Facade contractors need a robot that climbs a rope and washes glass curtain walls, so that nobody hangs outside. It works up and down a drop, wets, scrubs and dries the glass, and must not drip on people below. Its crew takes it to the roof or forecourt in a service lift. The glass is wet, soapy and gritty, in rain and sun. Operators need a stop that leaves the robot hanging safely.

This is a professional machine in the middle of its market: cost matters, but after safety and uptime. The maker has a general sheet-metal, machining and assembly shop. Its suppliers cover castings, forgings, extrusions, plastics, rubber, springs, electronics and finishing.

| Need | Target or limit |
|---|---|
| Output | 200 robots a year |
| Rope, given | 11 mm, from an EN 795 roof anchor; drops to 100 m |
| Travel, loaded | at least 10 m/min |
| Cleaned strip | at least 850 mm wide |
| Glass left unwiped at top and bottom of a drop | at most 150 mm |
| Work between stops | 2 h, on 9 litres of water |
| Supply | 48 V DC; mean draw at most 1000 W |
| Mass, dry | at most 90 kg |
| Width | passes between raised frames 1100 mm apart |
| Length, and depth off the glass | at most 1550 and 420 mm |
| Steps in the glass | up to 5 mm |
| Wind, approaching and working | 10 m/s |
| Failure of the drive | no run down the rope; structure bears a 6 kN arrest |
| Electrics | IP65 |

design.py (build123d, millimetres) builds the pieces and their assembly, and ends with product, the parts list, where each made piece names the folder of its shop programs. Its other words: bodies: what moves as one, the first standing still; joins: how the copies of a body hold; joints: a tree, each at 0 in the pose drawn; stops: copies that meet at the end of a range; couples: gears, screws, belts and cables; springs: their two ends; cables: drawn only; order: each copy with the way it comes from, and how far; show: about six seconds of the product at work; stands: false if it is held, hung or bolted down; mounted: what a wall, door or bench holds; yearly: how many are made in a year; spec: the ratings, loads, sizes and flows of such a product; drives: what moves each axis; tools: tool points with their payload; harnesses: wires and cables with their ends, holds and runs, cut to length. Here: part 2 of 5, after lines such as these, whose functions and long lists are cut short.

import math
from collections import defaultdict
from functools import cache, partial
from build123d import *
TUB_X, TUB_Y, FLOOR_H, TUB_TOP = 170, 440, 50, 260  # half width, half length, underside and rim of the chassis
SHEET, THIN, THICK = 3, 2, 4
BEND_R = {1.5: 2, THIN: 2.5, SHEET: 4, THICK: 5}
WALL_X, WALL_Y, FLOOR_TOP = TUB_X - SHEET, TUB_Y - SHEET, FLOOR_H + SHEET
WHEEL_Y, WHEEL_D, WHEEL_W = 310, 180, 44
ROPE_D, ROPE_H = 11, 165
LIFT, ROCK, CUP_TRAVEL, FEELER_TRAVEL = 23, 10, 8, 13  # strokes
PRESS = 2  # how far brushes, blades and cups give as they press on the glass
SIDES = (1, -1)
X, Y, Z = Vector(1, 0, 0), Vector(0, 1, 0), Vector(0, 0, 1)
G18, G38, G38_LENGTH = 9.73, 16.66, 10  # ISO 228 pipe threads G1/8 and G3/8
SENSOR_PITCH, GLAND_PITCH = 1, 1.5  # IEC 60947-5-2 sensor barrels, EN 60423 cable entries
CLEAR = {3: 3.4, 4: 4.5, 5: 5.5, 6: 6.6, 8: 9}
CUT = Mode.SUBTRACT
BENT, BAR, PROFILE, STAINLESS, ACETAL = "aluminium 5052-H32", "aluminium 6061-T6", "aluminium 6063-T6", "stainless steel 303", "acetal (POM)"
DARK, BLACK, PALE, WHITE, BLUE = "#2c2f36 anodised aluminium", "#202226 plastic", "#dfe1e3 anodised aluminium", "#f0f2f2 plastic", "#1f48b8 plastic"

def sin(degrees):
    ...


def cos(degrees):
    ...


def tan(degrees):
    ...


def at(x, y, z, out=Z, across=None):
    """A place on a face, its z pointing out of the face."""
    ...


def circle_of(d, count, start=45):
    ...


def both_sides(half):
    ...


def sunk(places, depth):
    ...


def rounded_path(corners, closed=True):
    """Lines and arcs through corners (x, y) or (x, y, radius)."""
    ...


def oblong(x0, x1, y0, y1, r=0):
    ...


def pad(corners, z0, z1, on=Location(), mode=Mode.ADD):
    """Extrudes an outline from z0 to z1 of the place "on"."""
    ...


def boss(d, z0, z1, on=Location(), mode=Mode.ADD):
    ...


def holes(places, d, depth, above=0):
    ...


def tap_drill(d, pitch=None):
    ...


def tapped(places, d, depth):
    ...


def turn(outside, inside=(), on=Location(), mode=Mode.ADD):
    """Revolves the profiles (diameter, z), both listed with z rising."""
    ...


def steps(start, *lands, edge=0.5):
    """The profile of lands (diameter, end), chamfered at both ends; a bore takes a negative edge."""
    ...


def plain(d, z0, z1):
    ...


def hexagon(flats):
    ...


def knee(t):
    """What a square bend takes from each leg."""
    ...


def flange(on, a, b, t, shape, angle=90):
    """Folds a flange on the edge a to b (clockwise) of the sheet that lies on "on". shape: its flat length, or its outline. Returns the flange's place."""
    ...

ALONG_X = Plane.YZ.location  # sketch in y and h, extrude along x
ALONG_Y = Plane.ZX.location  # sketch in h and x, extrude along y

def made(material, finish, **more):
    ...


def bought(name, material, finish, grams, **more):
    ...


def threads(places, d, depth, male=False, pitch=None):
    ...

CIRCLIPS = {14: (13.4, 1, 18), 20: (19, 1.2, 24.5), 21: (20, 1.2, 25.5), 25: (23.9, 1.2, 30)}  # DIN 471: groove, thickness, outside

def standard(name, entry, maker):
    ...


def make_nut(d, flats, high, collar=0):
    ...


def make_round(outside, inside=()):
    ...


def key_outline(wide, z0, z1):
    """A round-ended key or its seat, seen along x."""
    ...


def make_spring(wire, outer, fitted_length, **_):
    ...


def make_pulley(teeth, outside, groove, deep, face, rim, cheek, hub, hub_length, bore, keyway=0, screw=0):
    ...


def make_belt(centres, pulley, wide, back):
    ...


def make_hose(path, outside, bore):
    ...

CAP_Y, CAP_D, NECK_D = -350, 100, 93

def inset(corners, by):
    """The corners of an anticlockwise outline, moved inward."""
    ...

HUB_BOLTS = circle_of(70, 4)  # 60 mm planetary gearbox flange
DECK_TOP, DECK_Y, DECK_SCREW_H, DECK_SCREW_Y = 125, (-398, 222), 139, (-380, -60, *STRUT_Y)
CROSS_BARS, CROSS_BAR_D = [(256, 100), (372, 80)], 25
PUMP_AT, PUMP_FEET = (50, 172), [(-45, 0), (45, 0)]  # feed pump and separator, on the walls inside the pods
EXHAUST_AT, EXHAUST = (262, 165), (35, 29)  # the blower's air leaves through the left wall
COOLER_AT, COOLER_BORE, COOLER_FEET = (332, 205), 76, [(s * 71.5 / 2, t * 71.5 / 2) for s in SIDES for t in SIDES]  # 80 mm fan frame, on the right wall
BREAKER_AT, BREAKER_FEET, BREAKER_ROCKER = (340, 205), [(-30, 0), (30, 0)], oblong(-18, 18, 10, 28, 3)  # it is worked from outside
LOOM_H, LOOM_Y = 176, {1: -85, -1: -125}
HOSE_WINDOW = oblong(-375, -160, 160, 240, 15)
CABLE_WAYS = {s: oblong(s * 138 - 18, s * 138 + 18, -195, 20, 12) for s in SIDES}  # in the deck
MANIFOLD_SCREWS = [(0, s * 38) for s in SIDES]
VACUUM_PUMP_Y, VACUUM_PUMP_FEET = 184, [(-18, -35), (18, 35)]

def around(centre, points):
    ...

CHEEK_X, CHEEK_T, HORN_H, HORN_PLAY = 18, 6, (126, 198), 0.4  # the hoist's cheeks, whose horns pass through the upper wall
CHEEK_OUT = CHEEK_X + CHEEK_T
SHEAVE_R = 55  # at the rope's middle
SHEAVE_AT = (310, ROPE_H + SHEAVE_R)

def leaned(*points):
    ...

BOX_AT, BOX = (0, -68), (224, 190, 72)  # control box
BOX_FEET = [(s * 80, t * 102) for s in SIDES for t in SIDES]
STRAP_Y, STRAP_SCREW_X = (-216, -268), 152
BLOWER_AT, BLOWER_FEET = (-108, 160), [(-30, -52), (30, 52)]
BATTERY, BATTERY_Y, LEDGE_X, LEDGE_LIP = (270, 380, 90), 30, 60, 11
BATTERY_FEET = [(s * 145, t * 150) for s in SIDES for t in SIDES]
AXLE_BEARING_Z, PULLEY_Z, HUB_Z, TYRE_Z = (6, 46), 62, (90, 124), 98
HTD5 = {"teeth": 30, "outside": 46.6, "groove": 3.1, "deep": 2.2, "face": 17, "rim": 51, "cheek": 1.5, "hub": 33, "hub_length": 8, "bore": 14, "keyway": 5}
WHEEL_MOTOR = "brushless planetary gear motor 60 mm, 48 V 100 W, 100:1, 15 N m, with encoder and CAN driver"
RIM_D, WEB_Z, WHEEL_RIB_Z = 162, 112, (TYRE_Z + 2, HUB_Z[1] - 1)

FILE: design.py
@bought(WHEEL_MOTOR, "aluminium", "#33363c anodised aluminium", 1450, threads=threads([at(*p, -SHEET) for p in HUB_BOLTS], 5, 11))
def make_wheel_motor():
    with BuildPart() as motor:
        pad(oblong(-30, 30, -30, 30, 4), -18, -SHEET)
        boss(58, -68, -18)
        pad(oblong(-29, 29, -29, 29, 8), -148, -68)
        boss(41.95, -SHEET, 0)
        boss(12.06, -30, 0, mode=CUT)
        holes([at(*p, -SHEET) for p in HUB_BOLTS], 5, 12)
    return motor.part


@bought(WHEEL_MOTOR, "steel", "steel", 50)
def make_wheel_motor_shaft():
    with BuildPart() as shaft:
        turn(steps(-30, (11.98, 21)))
        pad(key_outline(3.97, 2, 18), 4, 7.5, ALONG_X)
    return shaft.part


@bought("timing pulley HTD 5M, 30 teeth, 15 mm belt, bore 14, keyway", "aluminium 6061", DARK, 95)
def make_wheel_pulley():
    return make_pulley(**HTD5)


@bought("timing belt HTD 5M, 15 wide, endless, 1390 long, 278 teeth", "rubber", "black rubber", 80, flexible=True)
def make_wheel_belt():
    return make_belt(2 * WHEEL_Y, HTD5["outside"], 15, 1.7)


RIM_SEAT = [(RIM_D, TYRE_Z), (RIM_D - 1.6, TYRE_Z + WHEEL_W)]


@made("PA6-GF30", "#33363c plastic")
def make_wheel_centre():
    top = TYRE_Z + WHEEL_W
    with BuildPart() as wheel:
        turn([(21, HUB_Z[0]), (21.6, WEB_Z, 0.8), (RIM_D - 7, WEB_Z, 0.8), (RIM_D - 6, TYRE_Z), *RIM_SEAT, (RIM_D - 6.8, top), (RIM_D - 7.6, WEB_Z + 3, 0.8),
              (21.6, WEB_Z + 3, 0.8), (21.2, HUB_Z[1])])
        pad(both_sides([(5, HUB_Z[0]), (5.3, WEB_Z + 1), (5, HUB_Z[1])]), 0, 13, ALONG_X)  # backs the keyway
        pad([(HUB_Z[0], 12.2), (WEB_Z, 12.6), (WEB_Z, 13), (HUB_Z[0], 13)], -6, 6, ALONG_Y, CUT)
        pad([(HUB_Z[1], 12.2), (WEB_Z + 3, 12.6), (WEB_Z + 3, 13), (HUB_Z[1], 13)], -6, 6, ALONG_Y, CUT)
        turn(steps(HUB_Z[0], (14, HUB_Z[1]), edge=-0.5), mode=CUT)
        for k in range(6):
            pad(both_sides([(0.7, WHEEL_RIB_Z[0]), (0.9, WEB_Z + 1), (0.7, WHEEL_RIB_Z[1])]), 10, RIM_D / 2 - 3, Rot(0, 0, 60 * k + 30) * ALONG_X)
        pad(oblong(0, 9.3, -2.5, 2.5), *HUB_Z, mode=CUT)
    return wheel.part


@made("rubber EPDM", "#55585f rubber")
def make_tyre():
    return make_round([(WHEEL_D, TYRE_Z, 8), (WHEEL_D, TYRE_Z + WHEEL_W, 8)], RIM_SEAT)


@bought("large washer 6.4 x 22 x 2", "stainless steel 304", "stainless steel", 5)
def make_large_washer():
    return make_round(plain(22, 0, 2), plain(6.4, 0, 2))


# ---------------------------------------------------------------- suction
CUP_D, BACK_D, BACK_H, GUIDE_TOP, STEM_TOP = 147, 90, (12, 17), 62, 76
CUP_STEM = steps(BACK_H[0] - 6, (10, BACK_H[1] - 1.6), (8.6, BACK_H[1]), (13.9, GUIDE_TOP), (CIRCLIPS[14][0], GUIDE_TOP + 1.1), (13.9, STEM_TOP), edge=0.6)
CUP_GUIDE = (steps(BACK_H[1] + CUP_TRAVEL, (19, FLOOR_H - 4), (30, FLOOR_H), (17.8, FLOOR_H + 2.5), (20, GUIDE_TOP), edge=0.8),
             steps(BACK_H[1] + CUP_TRAVEL, (14, GUIDE_TOP), edge=-0.4))
# At 0.1 bar a cup pulls with 113 N: its thin web gives, so that its ring bears 30 N at most and its stem's circlip draws the tyres onto the glass with the rest
CUP_SPRING = {"wire": 0.9, "outer": 24, "active_coils": 4, "free_length": 41, "fitted_length": FLOOR_H - 4 - BACK_H[1]}
GLIDE_D, GLIDE_SOLE, GLIDE_T, GLIDE_PROUD, CUP_WEB = (120, 136), 129, 3, 2.3, 1.2
GLIDE_RING = [(GLIDE_SOLE, 0), *plain(GLIDE_D[1], GLIDE_PROUD, GLIDE_T)], [(GLIDE_D[0] + 2, 0), *plain(GLIDE_D[0], 1, GLIDE_T)]
MANIFOLD, PORT_H, PORT_Y, VALVE_LENGTH = (30, 150), 72, (55, 20, -20, -55), 22
MANIFOLD_PORTS = [at(s * MANIFOLD[0] / 2, y, PORT_H, X * s) for s in SIDES for y in PORT_Y] + [at(0, s * MANIFOLD[1] / 2, PORT_H, Y * s) for s in SIDES]
INTAKES = list(zip(("Intake filter", "Sump strainer"), MANIFOLD_PORTS[-2:]))
VACUUM_OUTLET = at(20, 3, 48, Y)
GAUGE_PORT, RELIEF_PORT = (at(0, y, FLOOR_TOP + MANIFOLD[0]) for y in (0, 38))


@made("rubber EPDM", "black rubber")
def make_cup_lip():
    """Its rim turns up like a ski, and rides over a 5 mm step. Its bead is stretched over the back's edge, so a worn lip pulls off by hand."""
    (inner, outer), bed, (low, high), bead = GLIDE_D, GLIDE_T - PRESS, BACK_H, BACK_D + 5
    rim, root = 4.4, 9.4
    return make_round([(outer, bed), (outer, GLIDE_PROUD - PRESS), (CUP_D, rim), (CUP_D, rim + 2), (outer - 4, rim), (inner, rim), (bead, root), (bead, high + 2, 1), (BACK_D - 6, high + 2)],
                      [(inner, bed), (inner, rim - CUP_WEB), (bead, root - CUP_WEB), (BACK_D, root - CUP_WEB), *plain(BACK_D - 8, low - 2, low), *plain(BACK_D, low, high), (BACK_D - 6, high)])


@made("PTFE", "white plastic")
def make_glide_ring():
    """The cup's sliding face, etched on its back; the lip is vulcanised onto it. The grade is the polyester-filled one, which wears slowly and leaves no mark"""
    return make_round(*GLIDE_RING)


@made(BAR, "aluminium", threads=threads([at(0, 0, BACK_H[1])], 10, 5))
def make_cup_back():
    return make_round(plain(BACK_D, *BACK_H), plain(10, *BACK_H))


@made(BAR, "aluminium", threads=threads([at(0, 0, BACK_H[1] - 1.6)], 10, 9.4, True))
def make_cup_stem():
    with BuildPart() as stem:
        turn(CUP_STEM, plain(5, CUP_STEM[0][1], STEM_TOP))
        tapped([at(0, 0, STEM_TOP)], G18, 8)
    return stem.part


@bought("thin nut ISO 8675 M10 x 1", "stainless steel 304", "stainless steel", 6, threads=threads([Pos(0, 0, 5)], 10, 5))
def make_jam_nut():
    return make_nut(10, 16, 5)


@made(ACETAL, "white plastic")
def make_cup_guide():
    return make_round(*CUP_GUIDE)


@made("stainless steel 304", "stainless steel")
def make_cup_spring():
    return make_spring(**CUP_SPRING)


@made(BAR, "aluminium")
def make_vacuum_manifold():
    wide, long = MANIFOLD
    with BuildPart() as manifold:
        pad(oblong(-wide / 2, wide / 2, -long / 2, long / 2), FLOOR_TOP, FLOOR_TOP + wide)
        holes(MANIFOLD_PORTS[-1:], tap_drill(G18), long)
        holes(MANIFOLD_PORTS[:4], G18, wide)
        holes(MANIFOLD_PORTS[-2:], G18, 8)
        tapped([GAUGE_PORT, RELIEF_PORT], G18, 7.5)
        tapped([at(*p, FLOOR_TOP, -Z) for p in MANIFOLD_SCREWS], 5, 9)
    return manifold.part


@bought("vacuum check valve G1/8, 6 mm tube, shuts off a leaking cup", "brass", "nickel", 14, threads=threads([Location()], G18, 6, True))
def make_check_valve():
    with BuildPart() as valve:
        pad(hexagon(13), 0, 8)
        turn(plain(G18, -6, 0) + plain(12, 0, VALVE_LENGTH))
        boss(4, -6, VALVE_LENGTH, mode=CUT)
    return valve.part


def inline_filter():
    with BuildPart() as trap:
        pad(hexagon(13), 0, 5)
        turn(plain(G18, -6, 5) + plain(26, 5, 15) + plain(12, 15, VALVE_LENGTH))
        boss(4, -6, VALVE_LENGTH, mode=CUT)
    return trap.part


@bought("vacuum filter G1/8, 6 mm tube, with water trap membrane and check valve", "PP", "#d8dadc plastic", 9, threads=threads([Location()], G18, 6, True))
def make_intake_filter():
    """At the top of the manifold's gallery; water falls away from it."""
    return inline_filter()


@bought("line strainer G1/8, 6 mm tube, 100 um stainless mesh, with check valve", "PP", "#d8dadc plastic", 9, threads=threads([Location()], G18, 6, True))
def make_sump_strainer():
    """At the foot of the gallery: the lower pump draws the cups' water off through it, and sends it down the drain hose."""
    return inline_filter()


@bought("bulkhead push-in union M12 x 1, 6 mm tube", "PBT", BLACK, 9, threads=threads([Location()], 12, 12, True))
def make_drain_union():
    """It lets the cups' water out through the lower wall, clear of the glass."""
    with BuildPart() as union:
        pad(hexagon(17), 0, 4)
        turn(steps(-12, (12, VALVE_LENGTH)))
        boss(4, -12, VALVE_LENGTH, mode=CUT)
    return union.part


@bought("vacuum relief valve G1/8, set to 0.1 bar", "brass", "nickel", 25, threads=threads([Location()], G18, 6, True))
def make_relief_valve():
    """It holds the cups' pull to 1 kN in all, so that rings, tyres and bars drag with 150 N at most."""
    with BuildPart() as valve:
        pad(hexagon(14), 0, 8)
        turn(plain(G18, -6, 0) + plain(13, 0, 26))
    return valve.part


@bought("vacuum sensor G1/8, -1 to 0 bar, 5 V", "stainless steel 304", "stainless steel", 35, threads=threads([Location()], G18, 6, True))
def make_vacuum_sensor():
    with BuildPart() as sensor:
        pad(hexagon(17), 0, 7)
        turn(plain(G18, -6, 0) + plain(16, 0, 28))
    return sensor.part


@bought("diaphragm vacuum pump for air and water, EPDM valves, 24 V 20 W, 25 l/min", "aluminium", "#7b7f86 paint", 430, threads=threads([at(*p, 0, -Z) for p in VACUUM_PUMP_FEET], 4, 8))
def make_vacuum_pump():
    with BuildPart() as pump:
        pad(oblong(-26, 26, -48, 48, 4), 0, 10)
        pad(oblong(-27, 27, -50, -5, 6), 10, 54)
        boss(42, -5, 50, at(0, 0, 30, Y))
        turn(plain(9, 50, 58), plain(4, 50, 58), at(0, 0, PORT_H - FLOOR_TOP, -Y))
        turn(plain(9, -10, 0), plain(4, -10, 0), VACUUM_OUTLET)
        holes([at(*p, 0, -Z) for p in VACUUM_PUMP_FEET], 4, 9)
    return pump.part


# ---------------------------------------------------------------- hoist and rope lock: z runs along x, from the rope's plane
PINCH_R = 47.5  # at the rope's middle
PINCH_CENTRES, PINCH_ANGLE, PINCH_TRAVEL = SHEAVE_R + PINCH_R - 2.5, 45, (-4, 2)  # with a new rope, squeezed into the groove; the pulley follows it as it wears
PINCH_WAY = Pos(*SHEAVE_AT) * Rot(0, 0, PINCH_ANGLE) * Pos(PINCH_CENTRES, 0)
PINCH_AT = tuple(PINCH_WAY.position)[:2]
# The pulley runs on an eccentric on the sprung pin. Its lever, reached through the cover's slot, draws it 8.4 clear for threading,
# and shuts past centre, on the side to which a pull on the rope's tail turns it
THROW, PAST_CENTRE, LEVER_SWING, LEVER_Z, LEVER_HUB = 5.5, 12, 135, (7.5, 17.5), 19
PIN_AT, LEVER_DOWEL = ((r * cos(PAST_CENTRE), -r * sin(PAST_CENTRE)) for r in (THROW, THROW - 13))
PIN_WAY, PINCH_SCREW_Z, PIN_D = PINCH_WAY * Pos(*PIN_AT), 37, 15.9
POST_BACK, POST_HEAD, POST_SEAT, PINCH_SEAT, SHOULDER = 33, 19, 6, 4, 80
POST = PIN_WAY * Pos(-POST_BACK, 0)
PINCH_SPRING = {"wire": 3, "outer": 19, "active_coils": 9.5, "free_length": 69, "fitted_length": POST_SEAT + SHOULDER - POST_BACK - PINCH_SEAT - 2}
PINCH_PIN = steps(-PINCH_SCREW_Z - 10, (PIN_D, PINCH_SCREW_Z + 10))
PINCH_FLATS = [oblong(z - 10.5, z + 10.5, -15, 15, 6) for z in (PINCH_SCREW_Z, -PINCH_SCREW_Z)]  # the springs' seats
PINCH_ECCENTRIC = steps(3.3 - CHEEK_X, (34, -4.5), (30.01, LEVER_Z[0]))
SPRING_POST = steps(CHEEK_X - 3, (POST_HEAD, CHEEK_X), (16.04, CHEEK_OUT), (15, PINCH_SCREW_Z + 9))
POST_FLAT = oblong(PINCH_SCREW_Z - 6, PINCH_SCREW_Z + 11, -14, 14, 6)
SPACER_AT, CAM_AT, STOP_R = (300, 118), (404, 125), 28
LOCK_STOP_AT = (CAM_AT[0], CAM_AT[1] - STOP_R)
REDUCER_BOLTS, CAP_BOLTS, SERVO_BOLTS = circle_of(85, 4), circle_of(62, 4), circle_of(90, 4)  # size 50 worm reducer; 80 mm servo flange
SOLENOID_TURN, LOCK_SENSOR_AT = -35, (-34, -12)
SOLENOID_BOLTS = circle_of(54, 2, SOLENOID_TURN)
GUIDE_BOLTS, STRIPPER_BOLTS, ROPE_ROOM = [(258, 126), (278, 126)], [(388, 215), (412, 215)], ROPE_D / 2 + 2
ANVIL_Y, ANVIL_H, ANVIL_BOLTS = (380, 428), (ROPE_H + 6, ROPE_H + 36), [(y, ROPE_H + 21) for y in (391, 416)]
CHEEK_Y, HORN_Y = WALL_Y - 4, 546
CHEEK_PLAN = [(236, 80, 14), (392, 58, 14), (CHEEK_Y, 96, 14), (CHEEK_Y, HORN_H[0], 4), (HORN_Y, HORN_H[0], 8), (HORN_Y, 178, 8), (490, HORN_H[1], 30),
              (CHEEK_Y, HORN_H[1], 4), (CHEEK_Y, 214, 14), (400, 322, 18), (262, 262, 30), (236, 130, 30)]
SHEAVE_HUB, SHEAVE_D, GROOVE_D, GROOVE_ANGLE = (-14, 20.5), 132, 90, 24
GROOVE_RIM, GROOVE_FLOOR = (round(ROPE_D / 2 / cos(GROOVE_ANGLE / 2) + (d / 2 - SHEAVE_R) * tan(GROOVE_ANGLE / 2), 1) for d in (SHEAVE_D, GROOVE_D))
SHEAVE = ([*plain(44, SHEAVE_HUB[0], -12), (SHEAVE_D - 1, -12), *plain(SHEAVE_D, -11.5, -GROOVE_RIM), *plain(GROOVE_D, -GROOVE_FLOOR, GROOVE_FLOOR),
           *plain(SHEAVE_D, GROOVE_RIM, 11.5), (SHEAVE_D - 1, 12), *plain(44, 12, SHEAVE_HUB[1])], steps(SHEAVE_HUB[0], (25, SHEAVE_HUB[1]), edge=-0.5))
SHEAVE_SHAFT = steps(-31, (20.01, -CHEEK_X), (24.98, SHEAVE_HUB[0] - 1.3), (CIRCLIPS[25][0], SHEAVE_HUB[0]), (24.98, SHEAVE_HUB[1]), (32, CHEEK_OUT - 0.5), (24.98, 100))
SHAFT_KEYS = [(-13, 19), (40, 90)]  # the sheave's bears 55 MPa hanging, and 122 at the servo's peak
PINCH_PULLEY = [*plain(89, -4.5, -4), *plain(84, -1.5, 1.5), *plain(89, 4, 4.5), *plain(54, 4.5, 6.5)], steps(-4.5, (46.99, 4.5), (44, 6.5), edge=-0.5)
HOIST_PIN = steps(-CHEEK_X, (PIN_D, CHEEK_X))
BEARING_CAP = steps(-33, (74, -CHEEK_OUT), (49.9, -CHEEK_X)), steps(-33, (36, -30), (41.98, -CHEEK_X), edge=-0.5)
# The cam's ribs lie on a logarithmic spiral, and meet the rope at CAM_ANGLE wherever it stands: 2 mm clear when open, 4.5 off the anvil on its stop
LOCK_SWING, CAM_ANGLE, CAM_R, CAM_T, CAM_HUB, CAM_BORE, RIB_PITCH, RIB_DEEP = 65, 12, 33.4, 10, 16, 20, 7, 1.5
CAM_PIN = at(0, -CAM_HUB, 0, -Y)
CAM_SHAFT = steps(-CHEEK_OUT + 0.5, (11.95, 1.2 - CHEEK_X), (24, -CAM_T), (CAM_BORE + 0.045, CAM_T), (18, CHEEK_X - 1.2), (11.95, CHEEK_OUT))
CAM_BUSH_D = 14
CAM_SHAFT_PINS = [at(0, -CAM_BORE / 2, s * CAM_T / 2, -Y) for s in SIDES]
EYE_Y, EYE_DEEP, EYE_WIDE, EYE_BORE, EYE_MOUTH = 538, 24, 48, 14, 20
EYE_PLAN, EYE_HOLES = oblong(-EYE_DEEP / 2, EYE_DEEP / 2, -EYE_WIDE / 2, EYE_WIDE / 2, 4), [(0, s * 16) for s in SIDES]
EYE_AT, EYE_FOOT = leaned(*[(EYE_Y + s * EYE_DEEP / 2, ROPE_H) for s in SIDES])
EYE_BOLTS = around((EYE_Y, ROPE_H), EYE_HOLES)
# The arrester hangs on an M8 bolt in double shear between the cheeks' horns; bolt, cheeks and cross bars bear a 6 kN arrest twice over before they yield
ARRESTER_BOLT, ARRESTER_WHEEL_D = (466, 190), 36
ARRESTER_WHEEL_AT = (498, ROPE_H + (ROPE_D + ARRESTER_WHEEL_D) / 2)
ARRESTER = "guided fall arrester EN 12841 A for 10 to 13 mm rope, with centrifugal locking wheel"
REDUCER = "worm gearbox size 50, 80:1, 65 N m, hollow output 25"
SERVO = "servo motor 80 mm, 48 V 750 W, 3000 rpm, with spring brake, encoder and CAN driver"
SOLENOID = f"rotary solenoid 24 V 15 W, {LOCK_SWING} degrees, with return spring of 30 N mm"
WORM = at(-80, -50, 70, X)  # the reducer's input flange, z pointing into it


def cheek(*own_holes):
    with BuildPart() as plate:
        pad(CHEEK_PLAN, 0, CHEEK_T)
        for d, points in ((CROSS_BAR_D + 0.2, CROSS_BARS), (CLEAR[8], [*leaned(LOCK_STOP_AT), SPACER_AT]), (CLEAR[6], leaned(*ANVIL_BOLTS)), (CAM_BUSH_D, leaned(CAM_AT)),
                          (16, [tuple(POST.position)[:2]]), (36, [(334, 120)]), (8.4, leaned(ARRESTER_BOLT)), (CLEAR[5], leaned(*EYE_BOLTS)), *own_holes):
            holes([at(*p, CHEEK_T) for p in points], d, CHEEK_T)
        pad(oblong(PINCH_TRAVEL[0] - PIN_D / 2, PINCH_TRAVEL[1] + PIN_D / 2, -8.1, 8.1, 8.1), 0, CHEEK_T, PIN_WAY, CUT)
    return plate.part


@made(BAR, DARK)
def make_drive_cheek():
    return cheek((70.2, [SHEAVE_AT]), (CLEAR[8], around(SHEAVE_AT, REDUCER_BOLTS)), (CLEAR[5], GUIDE_BOLTS + STRIPPER_BOLTS))


@made(BAR, DARK)
def make_bearing_cheek():
    return cheek((50.2, [SHEAVE_AT]), (5, around(SHEAVE_AT, CAP_BOLTS)), (4, leaned(*around(CAM_AT, SOLENOID_BOLTS))), (8, leaned(*around(CAM_AT, [LOCK_SENSOR_AT]))))


@made("aluminium 7075-T6", "aluminium")
def make_cross_bar():
    with BuildPart() as bar:
        boss(CROSS_BAR_D, -WALL_X, WALL_X)
        tapped([at(0, 0, s * WALL_X, Z * s) for s in SIDES], 8, 20)
    return bar.part


@made(BAR, "#55585c anodised aluminium")
def make_anvil():
    with BuildPart() as anvil:
        pad(oblong(*ANVIL_Y, *ANVIL_H, 4), -CHEEK_X, CHEEK_X)
        holes([at(*p, CHEEK_X) for p in ANVIL_BOLTS], 6, 2 * CHEEK_X)
    return anvil.part


@made("aluminium 7075-T6", "#55585c anodised aluminium")
def make_sheave():
    with BuildPart() as sheave:
        turn(*SHEAVE)
        holes([at(*p, 12) for p in circle_of(2 * SHEAVE_R, 18)], 6, 24)  # the rope beds into these holes, whose edges are tumbled round
        pad(oblong(0, 15.8, -4, 4), *SHEAVE_HUB, mode=CUT)
    return sheave.part


@made(STAINLESS, "stainless steel")
def make_sheave_shaft():
    with BuildPart() as shaft:
        turn(SHEAVE_SHAFT)
        for span in SHAFT_KEYS:
            pad(key_outline(8, *span), 8.5, 13, ALONG_X, CUT)
    return shaft.part


@made(BAR, "#55585c anodised aluminium")
def make_pinch_pulley():
    return make_round(*PINCH_PULLEY)


ECCENTRIC_HOLES = [(16, at(*PIN_AT, LEVER_Z[0])), (4, at(*LEVER_DOWEL, LEVER_Z[0]))]


@made(BAR, "#55585c anodised aluminium")
def make_pinch_eccentric():
    with BuildPart() as eccentric:
        turn(PINCH_ECCENTRIC)
        for d, place in ECCENTRIC_HOLES:
            holes([place], d, 2 * CHEEK_X)
    return eccentric.part


@made(BAR, PALE)
def make_pinch_lever():
    """A thumb shuts it with 110 N. Its lug then lies on the spring post's head, and its heel does when it is open."""
    on_pin, reach, face = Pos(*PIN_AT) * Rot(0, 0, -LEVER_SWING), POST_BACK + PINCH_TRAVEL[1], POST_HEAD / 2
    with BuildPart() as lever:
        boss(2 * LEVER_HUB, *LEVER_Z, on_pin)
        pad([(-reach, face, 1), (8, face), (-20, 30, 12), (-20, 47, 7), (-reach, 47, 7)], *LEVER_Z, on_pin)
        pad(oblong(-reach, 0, 1 - LEVER_HUB, -face, 1), *LEVER_Z, on_pin * Rot(0, 0, LEVER_SWING))
        for d, place in ECCENTRIC_HOLES:
            holes([place], d, 0, CHEEK_X)
    return lever.part


PINCH_PIN_HOLES, POST_TAP = [at(8, 0, s * PINCH_SCREW_Z, X) for s in SIDES], at(POST_SEAT, 0, PINCH_SCREW_Z, X)


@made(STAINLESS, "stainless steel")
def make_pinch_pin():
    with BuildPart() as pin:
        turn(PINCH_PIN)
        holes(PINCH_PIN_HOLES, 8.4, 16)
        for flat in PINCH_FLATS:
            pad(flat, PINCH_SEAT, PIN_D, at(0, 0, 0, X, Z), CUT)
    return pin.part


@made(STAINLESS, "stainless steel")
def make_spring_post():
    with BuildPart() as post:
        turn(SPRING_POST)
        pad(POST_FLAT, POST_SEAT, POST_HEAD, at(0, 0, 0, X, Z), CUT)
        holes([POST_TAP], 6, 16)
    return post.part


@bought(f"shoulder screw ISO 7379 8 x {SHOULDER}, M6", "stainless steel 304", "stainless steel", 39, threads=threads([Pos(0, 0, -SHOULDER)], 6, 11, True))
def make_shoulder_screw():
    with BuildPart() as screw:
        turn(steps(-SHOULDER - 11, (6, -SHOULDER), (7.98, 0), (13, 5.5)))
        pad(hexagon(4), 2.2, 5.5, mode=CUT)
    return screw.part


@made("stainless steel 304", "stainless steel")
def make_pinch_spring():
    return make_spring(**PINCH_SPRING)


@bought("large washer 8.4 x 24 x 2", "stainless steel 304", "stainless steel", 6)
def make_seat_washer():
    return make_round(plain(24, 0, 2), plain(8.4, 0, 2))


def rope_way(centre, radius, wide, start, end, back, foot, bolts):
    """A plate in the rope's plane whose hollow edge runs from the angle start to end; its outer edge returns as far as back, where the foot begins."""
    with BuildPart() as plate:
        with BuildSketch():
            with BuildLine():
                inner, outer = CenterArc(centre, radius, start, end - start), CenterArc(centre, radius + wide, end, back - end)
                Line(inner @ 1, outer @ 0)
                add(rounded_path([tuple(outer @ 1), *foot, tuple(inner @ 0)], closed=False))
            make_face()
        extrude(amount=CHEEK_T / 2, both=True)
        holes([at(*p, CHEEK_T / 2) for p in bolts], CLEAR[5], CHEEK_T)
    return plate.part


@made(BAR, "aluminium")
def make_rope_guide():
    """It leads the rope's end round the sheave, so that the rope is threaded with the cover on."""
    return rope_way(SHEAVE_AT, SHEAVE_R + ROPE_ROOM, 13, 270, 75, 190, [(250, 117, 7), (286, 117, 7), (290, 139, 8), (338, 140, 3), (338, 149, 3)], GUIDE_BOLTS)


@made(BAR, "aluminium")
def make_rope_stripper():
    """Its tip lifts the rope out of the groove, and its horn leads it round the pulley to the cover's slot."""
    centre = tuple((PINCH_WAY * Pos(2.5, -5)).position)[:2]  # room for the rope with the pulley drawn back
    return rope_way(centre, PINCH_R + ROPE_ROOM + 1, 7, 237, 390, 315, [(424, 205, 7), (364, 205, 7), (358.5, 228, 30), (355, 239)], STRIPPER_BOLTS)


@bought("round spacer 12 x 5.3 x 15", "aluminium 6061", "aluminium", 4)
def make_guide_spacer():
    return make_round(plain(12, CHEEK_T / 2, CHEEK_X), plain(5.3, CHEEK_T / 2, CHEEK_X))


@made(STAINLESS, "stainless steel")
def make_hoist_pin():
    return make_round(HOIST_PIN, plain(8, -CHEEK_X, CHEEK_X))


@made(BAR, "aluminium")
def make_bearing_cap():
    with BuildPart() as cap:
        turn(*BEARING_CAP)
        holes([at(*p, -CHEEK_OUT) for p in CAP_BOLTS], CLEAR[5], 9)
    return cap.part


@made("aluminium 7075-T6", "#55585c anodised aluminium")
def make_lock_cam():
    """Two lie side by side. They trail on the rope once their spring has turned them in, and a fall drags them tight against the anvil, until their heels meet the stop."""
    def polar(r, angle, *corner):
        return (r * cos(angle), r * sin(angle), *corner)
    heel = 270 + math.degrees(math.asin(PIN_D / 2 / STOP_R)) + LOCK_SWING
    turns = [RIB_PITCH * (k - 1) / 2 for k in range(27)]
    ribs = [polar(CAM_R * math.exp(math.radians(a) * tan(CAM_ANGLE)) - RIB_DEEP * (k % 2), 90 + CAM_ANGLE + a, 1) for k, a in enumerate(turns)]
    with BuildPart() as cam:
        pad([polar(CAM_HUB + 1, heel, 2), polar(STOP_R + 0.5, heel, 1), polar(STOP_R, heel + 30, 10), *ribs, (-34, -CAM_HUB, 6), (CAM_HUB - 1, -CAM_HUB, 11)], -CAM_T / 2, CAM_T / 2)
        boss(CAM_BORE, -CAM_T / 2, CAM_T / 2, mode=CUT)
        holes([CAM_PIN], 4, CAM_HUB)
    return cam.part


@made(STAINLESS, "stainless steel")
def make_cam_shaft():
    with BuildPart() as shaft:
        turn(CAM_SHAFT)
        holes(CAM_SHAFT_PINS, 4, CAM_BORE + 1, 1)
        pad(oblong(-7, 7, -1.55, 1.55), -CHEEK_OUT, -CHEEK_OUT + 4.5, mode=CUT)  # takes the solenoid's tang
    return shaft.part


@bought("flanged polymer plain bearing 12 x 14 x 7, dry running, for wet use", "acetal (POM)", "#d9c98a plastic", 1)
def make_cam_bush():
    return make_round([*plain(20, -1, 0), *plain(CAM_BUSH_D + 0.04, 0, CHEEK_T - 0.5), (CAM_BUSH_D - 0.6, CHEEK_T)], plain(12.05, -1, CHEEK_T))


@bought("inductive proximity sensor M8 x 1, 40 long, range 2 mm on all metals, 24 V PNP", "stainless steel 303", "stainless steel", 14, threads=threads([at(0, 0, 33)], 8, 33, True, SENSOR_PITCH))
def make_lock_sensor():
    """It sees the cam only while that is open. Before each pass the controller drops the lock, and goes on only if the cam has left."""
    return make_round(plain(8, 0, 33) + plain(6, 33, 40))


@bought(SOLENOID, "steel", "zinc steel", 190)
def make_lock_solenoid():
    with BuildPart() as solenoid:
        boss(40, -CHEEK_OUT - 26, -CHEEK_OUT)
        pad(oblong(-34, 34, -7, 7, 6), -CHEEK_OUT - 3, -CHEEK_OUT, Rot(0, 0, SOLENOID_TURN))
        holes([at(*p, -CHEEK_OUT) for p in SOLENOID_BOLTS], CLEAR[4], 3)
        holes([at(0, 0, -CHEEK_OUT)], 8.06, 20)
    return solenoid.part


@bought(SOLENOID, "steel", "steel", 8)
def make_lock_armature():
    with BuildPart() as armature:
        boss(8, -CHEEK_OUT - 20, -CHEEK_OUT)
        pad(oblong(-3.6, 3.6, -1.5, 1.5), -CHEEK_OUT, -CHEEK_OUT + 4)
    return armature.part


@bought(ARRESTER, "aluminium", "#33363c anodised aluminium", 190)
def make_arrester_frame():
    """The rope turns its wheel, which locks by itself on overspeed, whatever the hoist and the controller do."""
    half = CHEEK_X - 0.1
    with BuildPart() as frame:
        pad(oblong(452, 522, 152, 214, 10), -half, half)
        boss(14, 450, 524, at(0, ROPE_H, 0, X), CUT)
        boss(ARRESTER_WHEEL_D + 2, -8, 8, Pos(*ARRESTER_WHEEL_AT), CUT)
        for d, p in ((8.06, ARRESTER_WHEEL_AT), (8.4, ARRESTER_BOLT)):
            boss(d, -half, half, Pos(*p), CUT)
    return frame.part


@bought(ARRESTER, "stainless steel 304", "stainless steel", 105)
def make_arrester_wheel():
    with BuildPart() as wheel:
        turn(steps(1 - CHEEK_X, (8, -7.9), (ARRESTER_WHEEL_D, 7.9), (8, CHEEK_X - 1)), on=Pos(*ARRESTER_WHEEL_AT))
    return wheel.part


@made(ACETAL, BLACK)
def make_rope_eye():
    """It also spaces the tips of the horns."""
    with BuildPart() as eye:
        pad(EYE_PLAN, -CHEEK_X, CHEEK_X)
        turn(steps(-EYE_DEEP / 2, (EYE_BORE, EYE_DEEP / 2), edge=(EYE_BORE - EYE_MOUTH) / 2), on=ALONG_X, mode=CUT)
        holes([at(*p, CHEEK_X) for p in EYE_HOLES], CLEAR[5], 2 * CHEEK_X)
    return eye.part


# Outside air blows on reducer, servo and cheeks at 5 m/s and leaves through the floor: the hoist's 250 W of loss warm it by about 30 K
COOLER, COOLER_DEEP = "axial fan 80 x 80 x 25 with M4 inserts, brushless motor 24 V 6 W, 90 m3/h, IP68", 25
COOLER_TAPS = [at(*p, 0, -Z) for p in COOLER_FEET]


@bought(COOLER, "PBT", BLACK, 70, threads=threads(COOLER_TAPS, 4, 9))
def make_cooling_fan():
    with BuildPart() as frame:
        pad(oblong(-40, 40, -40, 40, 4), 0, COOLER_DEEP)
        boss(COOLER_BORE, 0, COOLER_DEEP, mode=CUT)
        for s in SIDES:
            pad(oblong(-40, 40, -1.5, 1.5), COOLER_DEEP - 3, COOLER_DEEP, Rot(0, 0, 45 * s))
        turn(plain(58, COOLER_DEEP - 3, COOLER_DEEP), plain(54, COOLER_DEEP - 3, COOLER_DEEP))
        turn(plain(8, 6, COOLER_DEEP - 3) + plain(34, COOLER_DEEP - 3, COOLER_DEEP))
        holes(COOLER_TAPS, 4, COOLER_DEEP)
    return frame.part


@bought(COOLER, "PBT", BLACK, 40)
def make_cooling_rotor():
    with BuildPart() as rotor:
        boss(34, 3, COOLER_DEEP - 3.1)
        with Locations(*[Rot(0, 0, 72 * k) * Pos(25, 0, 12) * Rot(40, 0, 0) for k in range(5)]):
            Box(22, 20, 1.2)
        boss(8.1, 5.9, COOLER_DEEP, mode=CUT)
    return rotor.part


REDUCER_TAPS = [at(*p, CHEEK_OUT, -Z) for p in REDUCER_BOLTS]
SERVO_TAPS = [WORM * at(*p, 0, -Z) for p in SERVO_BOLTS]


@bought(REDUCER, "aluminium A380", "#8c96a3 paint", 2100, threads=threads(REDUCER_TAPS, 8, 12) + threads(SERVO_TAPS, 5, 12))
def make_reducer_case():
    with BuildPart() as case:
        turn(steps(CHEEK_OUT - 3, (70, CHEEK_OUT), (100, 32), (116, 108), (100, 116)))
        boss(62, 0, 136, WORM)
        pad(oblong(-40, 40, -40, 40, 6), 0, 12, WORM)
        turn(plain(40.1, CHEEK_OUT - 3, 58) + plain(77, 58, 82) + plain(40.1, 82, 116), mode=CUT)
        turn(plain(70, 0, 3.2) + plain(24, 3.2, 4.9) + plain(30.1, 4.9, 42) + plain(24.1, 42, 128), on=WORM, mode=CUT)
        holes(REDUCER_TAPS, 8, 13)
        holes(SERVO_TAPS, 5, 12)
    return case.part


@bought(REDUCER, "phosphor bronze", "bronze", 950)
def make_worm_wheel():
    with BuildPart() as wheel:
        turn(steps(CHEEK_OUT, (40, 58.1), (75, 81.9), (40, 116)), plain(25, CHEEK_OUT, 116))
        pad(oblong(0, 15.8, -4, 4), CHEEK_OUT, 116, mode=CUT)
    return wheel.part


@bought(REDUCER, "case-hardening steel 16MnCr5", "steel", 420)
def make_worm():
    with BuildPart() as worm:
        turn(steps(5, (30, 41.9), (24, 127.9)))
        boss(19, 5, 37, mode=CUT)
        pad(oblong(0, 12.3, -3, 3), 5, 37, mode=CUT)
    return worm.part


@bought(SERVO, "aluminium", "#26282c paint", 2500)
def make_servo_stator():
    with BuildPart() as servo:
        pad(oblong(-40, 40, -40, 40, 6), -10, 0)
        pad(both_sides([(23, -40), (27, -27), (40, -23), (40, 23), (27, 27), (23, 40)]), -175, -10)
        boss(69.95, 0, 3)
        turn(plain(44, -110, -20) + plain(19.1, -20, 3), mode=CUT)
        holes([at(*p, 0) for p in SERVO_BOLTS], CLEAR[5], 10)
    return servo.part


@bought(SERVO, "steel", "steel", 800)
def make_servo_rotor():
    with BuildPart() as rotor:
        turn(steps(-109.9, (43, -20.1), (18.98, 35)))
        pad(key_outline(6, 8, 33), 6, 12, ALONG_X)
    return rotor.part


ANCHOR_Y = 1010


@bought("roof anchor eye EN 795 with the rope's sewn end", "stainless steel 316", "stainless steel", 150, prop=True)
def make_roof_anchor():
    with BuildPart() as anchor:
        with Locations((0, 48)):
            Torus(18, 5)
        boss(16, 0, 30, at(0, 0, 0, Y))
    return anchor.part


# ---------------------------------------------------------------- water
TANK_X, TANK_Y, TANK_TOP, TANK_WALL, NECK_TOP, CAP_H = 135, (-415, -185), 295, 3.5, 362, (324, 368)
TANK_PORTS = {"feed": (50, 268), "return": (0, 268), "vent": (0, 225), "level": (-95, 183)}  # x, h
FILTER_D, FILTER_LENGTH, FILTER_SEAT, DIP_LENGTH = 70, 140, 10, 150
BRANCH, BARB_D = (25, 19), 20  # the wide suction hoses, and the spigots that they are pushed on
NECK_THREAD, NECK_PITCH, GASKET_T = 18, 4, 3  # moulded buttress thread; the tank is filled with the robot lying on its wheels


def tank_body(wall=0, top=NECK_TOP):
    with BuildPart() as body:
        pad(oblong(wall - TANK_X, TANK_X - wall, TANK_Y[0] + wall - CAP_Y, TANK_Y[1] - wall - CAP_Y), DECK_TOP + wall, TANK_TOP - wall)
        fillet(body.edges(), 14 - wall)
        turn([(NECK_D + 8, TANK_TOP - 10), (NECK_D + 8, TANK_TOP - wall), (NECK_D - 2 * wall, TANK_TOP - wall, 3 + wall), (NECK_D - 2 * wall, top)])
    return body.part


@made("HDPE", "#e9e6da plastic", threads=threads([at(0, 0, NECK_TOP)], NECK_D, NECK_THREAD, True, NECK_PITCH))
def make_tank():
    """Nine litres; its origin lies under the neck."""
    outer, room = tank_body(), tank_body(TANK_WALL)
    with BuildPart() as tank:
        add(outer)
        add(room, mode=CUT)
        holes([at(x, TANK_Y[1] - CAP_Y, h, Y) for x, h in TANK_PORTS.values()], 16, TANK_WALL)
    return tank.part


@made("ASA", "#2a52c4 plastic", threads=threads([at(0, 0, NECK_TOP)], NECK_D, NECK_THREAD, pitch=NECK_PITCH))
def make_tank_cap():
    (low, top), start, roof = CAP_H, NECK_TOP - NECK_THREAD, NECK_TOP + GASKET_T - 0.5
    return make_round([(CAP_D + 1, low), (CAP_D - 1, top, 5), (0, top)], [(NECK_D + 2.4, low), (NECK_D + 1.6, start - 1), (NECK_D + 0.4, start), (NECK_D, roof), (0, roof)])


@bought("flat gasket 82 x 92 x 3", "rubber EPDM", "black rubber", 5)
def make_cap_gasket():
    return make_round(plain(92, 0, GASKET_T), plain(82, 0, GASKET_T))


@bought(f"pleated cup filter {FILTER_D} x {FILTER_LENGTH}, 5 um, 0.3 m2, with push-on side socket for 8 mm tube", "PP", "#c9ccd0 plastic", 95)
def make_cup_filter():
    """All that the pump draws passes it from outside to inside; it pulls off the dip pipe, and comes out through the neck. Grit settles under it."""
    head, low = at(0, 0, FILTER_SEAT - FILTER_D / 2, -Y), 12 - FILTER_LENGTH
    with BuildPart() as cup:
        turn(steps(low, (FILTER_D, 12), edge=2), on=head)
        boss(FILTER_D - 2 * FILTER_SEAT - 6, low + 3, 9, head, CUT)
        turn(plain(6, -6, 0) + plain(7.95, 0, FILTER_SEAT), mode=CUT)
    return cup.part


TANK_ELBOW, TANK_GROMMET = (11, 20), [(15, -12), *plain(17.5, -9, 0)]


def grommet_elbow():
    high, reach = TANK_ELBOW
    with BuildPart() as elbow:
        turn(TANK_GROMMET + plain(22, 0, 3) + plain(13, 3, high + 7))
        boss(11, 0, reach, at(0, 0, high, X))
        turn(plain(7.5, -12, 0) + plain(6, 0, high + 3), mode=CUT)
        boss(5, 0, reach, at(0, 0, high, X), CUT)
    return elbow.part


@bought("tank vent elbow for 8 mm hose, with water-tight membrane and push-in rubber grommet 16", "rubber EPDM", "black rubber", 12)
def make_tank_vent():
    """Its hose keeps the tank at the separator's pressure, so that the separator drains into it by gravity."""
    return grommet_elbow()


@bought("tank elbow for 8 mm hose, with push-in rubber grommet 16", "rubber EPDM", "black rubber", 12)
def make_tank_elbow():
    return grommet_elbow()


LEVEL_PROBE, LEVEL_HEAD = 215, (22, 16)


@bought(f"capacitive level sensor, probe {LEVEL_PROBE} long, 24 V, 0 to 10 V, M8 socket, with push-in rubber grommet 16", "rubber EPDM", "black rubber", 45)
def make_level_sensor():
    return make_round(plain(8, -LEVEL_PROBE, -12) + TANK_GROMMET + plain(LEVEL_HEAD[0], 0, LEVEL_HEAD[1]))


@made("stainless steel 304", "stainless steel")
def make_dip_pipe():
    return make_round(plain(8, -DIP_LENGTH, 0), plain(6, -DIP_LENGTH, 0))

@made(BENT, "aluminium")
def make_tank_strap():
    top, half = Pos(0, 0, TANK_TOP), TANK_X - BEND_R[THIN]
    drop = TANK_TOP - DECK_TOP - BEND_R[THIN] - knee(THIN)
    with BuildPart() as strap:
        pad(oblong(-half, half, -10, 10), 0, THIN, top)
        for s in SIDES:
            leg = flange(top, (s * half, s * 10), (s * half, -s * 10), THIN, oblong(0, 20, 0, drop), -90)
            flange(leg, (0, drop), (20, drop), THIN, 21)
            holes([at(s * STRAP_SCREW_X, 0, DECK_TOP + THIN)], 5, THIN)
    return strap.part


@bought("self-adhesive rubber buffer 30 x 22", "rubber EPDM", "black rubber", 18)
def make_tank_buffer():
    return make_round([(30, 0), (26, WALL_Y + TANK_Y[0])])


PUMP_TAPS = [at(*p, 0, -Z) for p in PUMP_FEET]
PUMP_MOUTH = (78, 44)  # reach along the wall, height off it
BLOWER_MOTOR, SPIGOT = (60, 58, 84), 18  # the motor's diameter, from, to


@bought("twin-head diaphragm water pump 24 V 25 W, 4 bar, with bypass valve", "PP", "#33363c plastic", 480, threads=threads(PUMP_TAPS, 5, 9))
def make_feed_pump():
    """Two heads with a port toward each bar, and a common intake through the wall that it is screwed to."""
    reach, high = PUMP_MOUTH
    with BuildPart() as pump:
        pad(oblong(-55, 55, -22, 22, 5), 0, 10)
        boss(50, -36, 36, at(0, 0, 33, X))
        for s in SIDES:
            pad(oblong(-28, 28, 5, 62, 8), s * 49 - 14, s * 49 + 14, ALONG_X)
            turn(plain(10, 63, reach), plain(5, 63, reach), at(0, 0, high, X * s))
        turn(plain(12, -10, 0), plain(6, -10, 0))
        holes(PUMP_TAPS, 5, 9)
    return pump.part


SEPARATOR_DRAIN, SEPARATOR_VENT = (at(PUMP_MOUTH[0], y, 22, X) for y in (45, 27))


@bought("air and water separator 0.9 l, 400 l/min, two inlets, demister, float shut-off, non-return drain and tank vent", "PP", "#d8dadc plastic", 230, threads=threads(PUMP_TAPS, 5, 9))
def make_separator():
    """x points down. An inlet toward each bar throws the water at the outer wall; dry air leaves from behind a baffle under the roof, and goes through the chassis to the blower."""
    (reach, high), half, deep = PUMP_MOUTH, 60, 86
    inlet, riser = at(0, 0, high, X), at(0, 0, 11, -X)
    with BuildPart() as box:
        pad(oblong(-half, half, -24, 70, 10), 0, deep)
        pad(oblong(2 - half, half - 2, -22, 68, 8), 2, deep - 2, mode=CUT)
        pad(oblong(1 - half, 15, -14, 14), 26, 28)
        for p in PUMP_FEET:
            boss(11, 0, 11, Pos(*p))
        turn(plain(20, -reach, reach), plain(12, -reach, reach), inlet)
        pad(oblong(-5, 25, -5, 5, 4), high, high + 11, mode=CUT)
        boss(BARB_D, -SPIGOT, 23)
        boss(BARB_D - 1, 0, 36, riser)
        boss(16, -SPIGOT, 21, mode=CUT)
        boss(15, 0, 36, riser, CUT)
        for port, length in ((SEPARATOR_DRAIN, reach - half + 2), (SEPARATOR_VENT, reach + half - 12)):
            boss(11, -length, 0, port)
            holes([port], 6, length)
        holes(PUMP_TAPS, 5, 9)
    return box.part


BLOWER_REACH, BLOWER_SEAT = 66, 50
BLOWER_IN, BLOWER_OUT = at(-10, -BLOWER_REACH, PUMP_AT[1] - DECK_TOP, -Y), at(0, BLOWER_REACH, EXHAUST_AT[1] - DECK_TOP, Y)


@bought("side channel blower, brushless with driver, 48 V 120 W, 400 l/min at 4 kPa", "PP", "#33363c plastic", 950)
def make_recovery_blower():
    """It draws air from the separator, so no water or grit passes it."""
    with BuildPart() as blower:
        boss(96, 0, BLOWER_MOTOR[1])
        boss(*BLOWER_MOTOR)
        for x, y in BLOWER_FEET:
            pad(oblong(x - 7, x + 7, *sorted((y / 2, y + math.copysign(9, y))), 4), 0, 3)
        for port, outside, bore in ((BLOWER_IN, BARB_D, 16), (BLOWER_OUT, EXHAUST[1] + 1, 26)):
            boss(outside, -26, 0, port)
            holes([port], bore, 26)
        holes([at(*p, 3) for p in BLOWER_FEET], CLEAR[4], 3)
    return blower.part


@bought("rubber elbow hose 25 x 19, 90 degrees", "rubber EPDM", "black rubber", 25)
def make_blower_hose():
    x, y = BLOWER_AT[0] + BLOWER_IN.position.X, BLOWER_AT[1] - BLOWER_SEAT
    path = rounded_path([(2 - WALL_X, PUMP_AT[0]), (x, PUMP_AT[0], 30), (x, y)], closed=False)
    return make_hose(path, *BRANCH)


@bought("rubber elbow hose 35 x 29, 90 degrees", "rubber EPDM", "black rubber", 40)
def make_exhaust_hose():
    """It leads the blower's air out sideways, away from the glass and the cups."""
    x, y = BLOWER_AT
    path = rounded_path([(x, y + BLOWER_SEAT), (x, EXHAUST_AT[0], 30), (-TUB_X - 5, EXHAUST_AT[0])], closed=False)
    return make_hose(path, *EXHAUST)


# ---------------------------------------------------------------- electrics
BATTERY_SOCKET = (-85, BATTERY[1] / 2, 45)
BREAKER_STUDS = [(-14, 0), (14, 0)]
BOARD_T, BOARD_Z = 1.6, 10
BOARDS = {"main": ((186, 92), (0, -38)), "power": ((186, 70), (0, 47)), "bar": ((48, 62), (0, 0))}  # size, place in its box
BATTERY_PADS, SIDE_SOCKET = [(-35, 13), (-49, 13)], (75, -1)
GLAND_Z = LOOM_H - DECK_TOP
BOX_GLANDS = {
    "left": at(-BOX[0] / 2, LOOM_Y[-1] - BOX_AT[1], GLAND_Z, -X), "upper": at(-BOX[0] / 2, LOOM_Y[1] - BOX_AT[1], GLAND_Z, -X),
    "right": at(BOX[0] / 2, LOOM_Y[1] - BOX_AT[1], GLAND_Z, X), "lower": at(BOX[0] / 2, LOOM_Y[-1] - BOX_AT[1], GLAND_Z, X),
    "left power": at(-BOX[0] / 2, 40, GLAND_Z, -X), "right power": at(BOX[0] / 2, 40, GLAND_Z, X),
    "battery": at(-42, BOX[1] / 2, GLAND_Z, Y), "hoist": at(-8, BOX[1] / 2, GLAND_Z, Y)}
GLAND_BORE = {"left": 9, "upper": 10, "right": 9, "lower": 10, "left power": 10, "right power": 9, "battery": 13, "hoist": 10, "in": 5, "out": 6}
GLAND_FLATS = {12: 15, 16: 19, 20: 24}
BUS, CAN = ["BUS_A", "BUS_B"], ["CAN_H", "CAN_L", "GND"]


def sensor(net, rail="+24V"):
    return [rail, "GND", net]


def side_units(hand, end):
    rail = "+24V_" + hand
    return {"fan": ["FAN_" + hand, "GND"], "range": sensor("RANGE_" + hand, rail), "upper feeler": sensor(f"FEELER_{hand}_UPPER", rail),
            "lower feeler": sensor(f"FEELER_{hand}_LOWER", rail), "bar": ["+24V_" + end, "GND", *BUS]}


def end_units(end):
    return {"pump": ["+24V_VACUUM_" + end, "VACUUM_" + end], **dict.fromkeys(("right lift", "left lift"), [f"LIFT_{end}_A", f"LIFT_{end}_B"])}


# What each loom feeds, with its nets in the order of the board's pins
UNITS = {"left": {**side_units("LEFT", "UPPER"), "level": sensor("LEVEL", "+24V_LEFT")},
         "right": {"pump": ["+24V_FEED", "FEED"], **side_units("RIGHT", "LOWER"), "stop": ["ARMED"], "key": ["COIL"]},
         "upper": {**end_units("UPPER"), "lock": ["COIL", "LOCK"], "servo": CAN, "gauge": ["+5V_GAUGE", "GND", "PRESSURE"], "knob": ["+24V_HEAD", "GND", *BUS],
                   "blower": ["+24V_HEAD", "RECOVERY"], "cam": sensor("CAM", "+24V_HEAD")},
         "lower": {**end_units("LOWER"), "right wheel": CAN, "left wheel": CAN, "camera": sensor("VIDEO", "+24V_AUX"), "knob": ["+24V_RADIO", "GND", *BUS, "VIDEO", "GND"],
                   "cooler": ["+24V_AUX", "GND"]},
         "bar": {"brush": ["BRUSH_A", "BRUSH_B"], "blades": ["BLADE_A", "BLADE_B"], "range": sensor("RANGE")},
         "link": {"main": ["+24V", "GND", "+24V_UPPER", "GND", "+24V_LOWER", "GND", "COIL", "VBAT", "PRECHARGE"]}}
LOOM_SOCKET = {"link": "J1", "left": "J2", "right": "J3", "upper": "J4", "lower": "J5"}


def pins(loom):
    nets = [net for unit in UNITS[loom].values() for net in unit]
    return nets + [None] * (len(nets) % 2)


SOCKETS = {**{("main", ref): pins(loom) for loom, ref in LOOM_SOCKET.items()}, ("bar", "J1"): ["+24V", "GND", *BUS], ("bar", "J2"): pins("bar"),
           ("power", "J1"): ["BAT", "GND"], ("power", "J2"): ["GND", "+48V_HOIST"], ("power", "J3"): ["+48V_LEFT_FAN", "+48V_LEFT", "GND", "GND"],
           ("power", "J4"): ["+48V_RIGHT_FAN", "+48V_RIGHT", "GND", "GND"], ("power", "J5"): pins("link")}


def corners_of(size, inset):
    return [(s * (size[0] / 2 - inset), t * (size[1] / 2 - inset)) for s in SIDES for t in SIDES]


def board_holes(name):
    size = BOARDS[name][0]
    return corners_of(size, 4.5)[::3] if name == "bar" else corners_of(size, 4.5) + [(0, t * (size[1] / 2 - 4.5)) for t in SIDES]


def board_posts(*names):
    return [at(*p, BOARD_Z) for name in names for p in around(BOARDS[name][1], board_holes(name))]


def lid_screws(size):
    return [at(*p, size[2]) for p in corners_of(size, 5)]


def gland_thread(bore):
    return 12 if bore < 7 else 16 if bore < 11 else 20


def box_threads(size, posts):
    return threads(lid_screws(size), 4, 10) + threads(posts, 3, 7)


def enclosure(size, posts, glands):
    wide, long, high = size
    pad(oblong(-wide / 2, wide / 2, -long / 2, long / 2, 5), 0, high)
    pad(oblong(2.5 - wide / 2, wide / 2 - 2.5, 2.5 - long / 2, long / 2 - 2.5), 2.5, high, mode=CUT)
    for place in lid_screws(size):
        boss(9, 2 - high, 0, place)
    for place in posts:
        boss(7, 2 - BOARD_Z, 0, place)
    holes(lid_screws(size), 4, 11)
    holes(posts, 3, 7.5)
    for name, place in glands.items():
        holes([place], gland_thread(GLAND_BORE[name]) + 0.2, 2.5)


def make_lid(size):
    wide, long, high = size
    with BuildPart() as lid:
        pad(oblong(-wide / 2, wide / 2, -long / 2, long / 2, 5), high, high + 4)
        pad(oblong(10 - wide / 2, wide / 2 - 10, 10 - long / 2, long / 2 - 10, 3), high, high + 2, mode=CUT)
        holes(sunk(lid_screws(size), -4), CLEAR[4], 4)
    return lid.part


CASE = "die-cast enclosure 224 x 190 x 76 with gasketed lid, IP65, holes as ordered"


@bought(CASE, "aluminium A380", "#9a9ea4 paint", 680, threads=box_threads(BOX, board_posts("main", "power")))
def make_control_box():
    with BuildPart() as box:
        for x, y in BOX_FEET:
            pad(oblong(x - 9, x + 9, y - 8, y + 8), 0, 3)
        enclosure(BOX, board_posts("main", "power"), BOX_GLANDS)
        holes([at(*p, 3) for p in BOX_FEET], CLEAR[4], 3)
    return box.part


@bought("lid with gasket for the die-cast enclosure 224 x 190", "aluminium A380", "#9a9ea4 paint", 270)
def make_control_box_lid():
    return make_lid(BOX)


def make_board(name, *own_holes):
    wide, long = BOARDS[name][0]
    with BuildPart() as board:
        pad(oblong(-wide / 2, wide / 2, -long / 2, long / 2), 0, BOARD_T)
        for d, points in ((3.2, board_holes(name)), *own_holes):
            holes([at(*p, BOARD_T) for p in points], d, BOARD_T)
    return board.part


@made("FR4", "green plastic")
def make_main_board():
    return make_board("main")


@made("FR4", "green plastic")
def make_power_board():
    return make_board("power", (4.4, BATTERY_PADS), (3, [(s * SIDE_SOCKET[0] + t * 8, SIDE_SOCKET[1] - 6) for s in SIDES for t in SIDES]))


@made("FR4", "green plastic")
def make_bar_board():
    return make_board("bar")


def make_gland(bore):
    d = gland_thread(bore)
    with BuildPart() as body:
        pad(hexagon(GLAND_FLATS[d]), 0, 5)
        turn([*plain(d, -7, 0), (d + 2, 0), (d + 2, 16, 3), (d - 5, 16)])
        turn(plain(d - 5, -7, 8) + plain(bore, 8, 16), mode=CUT)
    return body.part


def gland(bore):
    d = gland_thread(bore)
    entry = {"bought": f"barrier cable gland M{d} x {GLAND_PITCH}, IP68, with compound, for {bore} mm", "material": "PA6", "finish": BLACK, "grams": d - 7,
             "threads": threads([Location()], d, 7, True, GLAND_PITCH)}
    return standard(f"Cable gland {bore}", entry, partial(make_gland, bore))


def gland_nut(d):
    entry = {"bought": f"gland lock nut M{d} x {GLAND_PITCH}", "material": "PA6", "finish": BLACK, "grams": 1, "threads": threads([Pos(0, 0, 4)], d, 4, pitch=GLAND_PITCH)}
    return standard(f"Gland nut M{d}", entry, partial(make_nut, d, GLAND_FLATS[d], 4))


@bought("rubber grommet for a 22 hole in 3 mm sheet, bore 15", "rubber EPDM", "black rubber", 3)
def make_grommet():
    return make_round([(21, -SHEET - 3), *plain(24, -SHEET - 1, -SHEET), *plain(22, -SHEET, 0), *plain(25, 0, 2)], plain(15, -SHEET - 3, 2))


EDGING_WALL, EDGING_LIP = 1, 5


def make_edging(window, sheet, stretch):
    """A U strip on a stretch of a window's edge, about the middle of the sheet."""
    outside = sheet / 2 + EDGING_WALL
    with BuildPart() as strip:
        pad(inset(window, -EDGING_LIP), sheet / 2, outside)
        pad(window, -sheet / 2, sheet / 2)
        pad(inset(window, -EDGING_LIP), -outside, -sheet / 2)
        pad(inset(window, EDGING_WALL), -outside, outside, mode=CUT)
        pad(stretch, -outside, outside, mode=Mode.INTERSECT)
    return strip.part


@bought("adhesive-lined nylon edge strip for 2 mm sheet, 65 long", "PA6", "black plastic", 1)
def make_deck_edge_strip():
    return make_edging(CABLE_WAYS[1], THIN, oblong(140, WALL_X, -60, 5))


@bought("adhesive-lined nylon edge strip for 3 mm sheet, 65 long", "PA6", "black plastic", 1)
def make_wall_edge_strip():
    return make_edging(HOSE_WINDOW, SHEET, oblong(-200, -150, 208, TUB_TOP))


@bought("lithium battery pack 48 V 50 Ah with BMS protection, 80 A fuse, thermistor and SB50 socket", "ABS", "#2b2e33 plastic", 14000)
def make_battery():
    wide, long, high = BATTERY
    with BuildPart() as battery:
        pad(oblong(-wide / 2, wide / 2, -long / 2, long / 2, 10), 0, high)
        chamfer(battery.edges().filter_by(Plane.XY), 3)
        for x, y in BATTERY_FEET:
            pad(oblong(x - math.copysign(16, x), x + math.copysign(9, x), y - 14, y + 14, 4), 0, 6)
        for s in SIDES:  # grips
            pad(oblong(-50, 50, s * 140 - 14, s * 140 + 14, 10), high - 22, high, mode=CUT)
        holes([at(*p, 6) for p in BATTERY_FEET], CLEAR[6], 6)
    return battery.part


@bought("circuit breaker and isolator 60 A, 58 V DC, M6 studs, sealed flush rocker", "PBT", BLACK, 130, threads=threads([at(*p, 0, -Z) for p in BREAKER_FEET], 5, 9))
def make_breaker():
    with BuildPart() as breaker:
        pad(oblong(-37, 37, -14, 34, 5), 0, 24)
        pad(BREAKER_ROCKER, -SHEET, 0)
        for p in BREAKER_STUDS:
            boss(6, 24, 36, Pos(*p))
        holes([at(*p, 0, -Z) for p in BREAKER_FEET], 5, 9)
    return breaker.part


@bought("insulating terminal boot for an M6 stud and ring lug", "silicone", "red rubber", 4)
def make_terminal_boot():
    with BuildPart() as boot:
        turn([(21, 0), (21, 15, 4), (0, 15)])
        pad(oblong(0, 15, -7, 7), 0, 11)
        turn(plain(18, 0, 8) + plain(5.8, 8, 12.5), mode=CUT)
        pad(oblong(0, 15, -5.5, 5.5), 0, 8, mode=CUT)
    return boot.part


# ---------------------------------------------------------------- bar lifts
ROD_AT, ROD_D, SLIDER, SLIDER_H = (200, 475), 12, (34, 44, 43.3), 100
BUSH_D, BUSH_LENGTH, BUSH_GROOVES = 21, 57, (43.4, 46)  # LM12LUU: inside and outside of its two circlip grooves
SLIDER_Z = [(BUSH_LENGTH - s * SLIDER[2]) / 2 for s in SIDES]
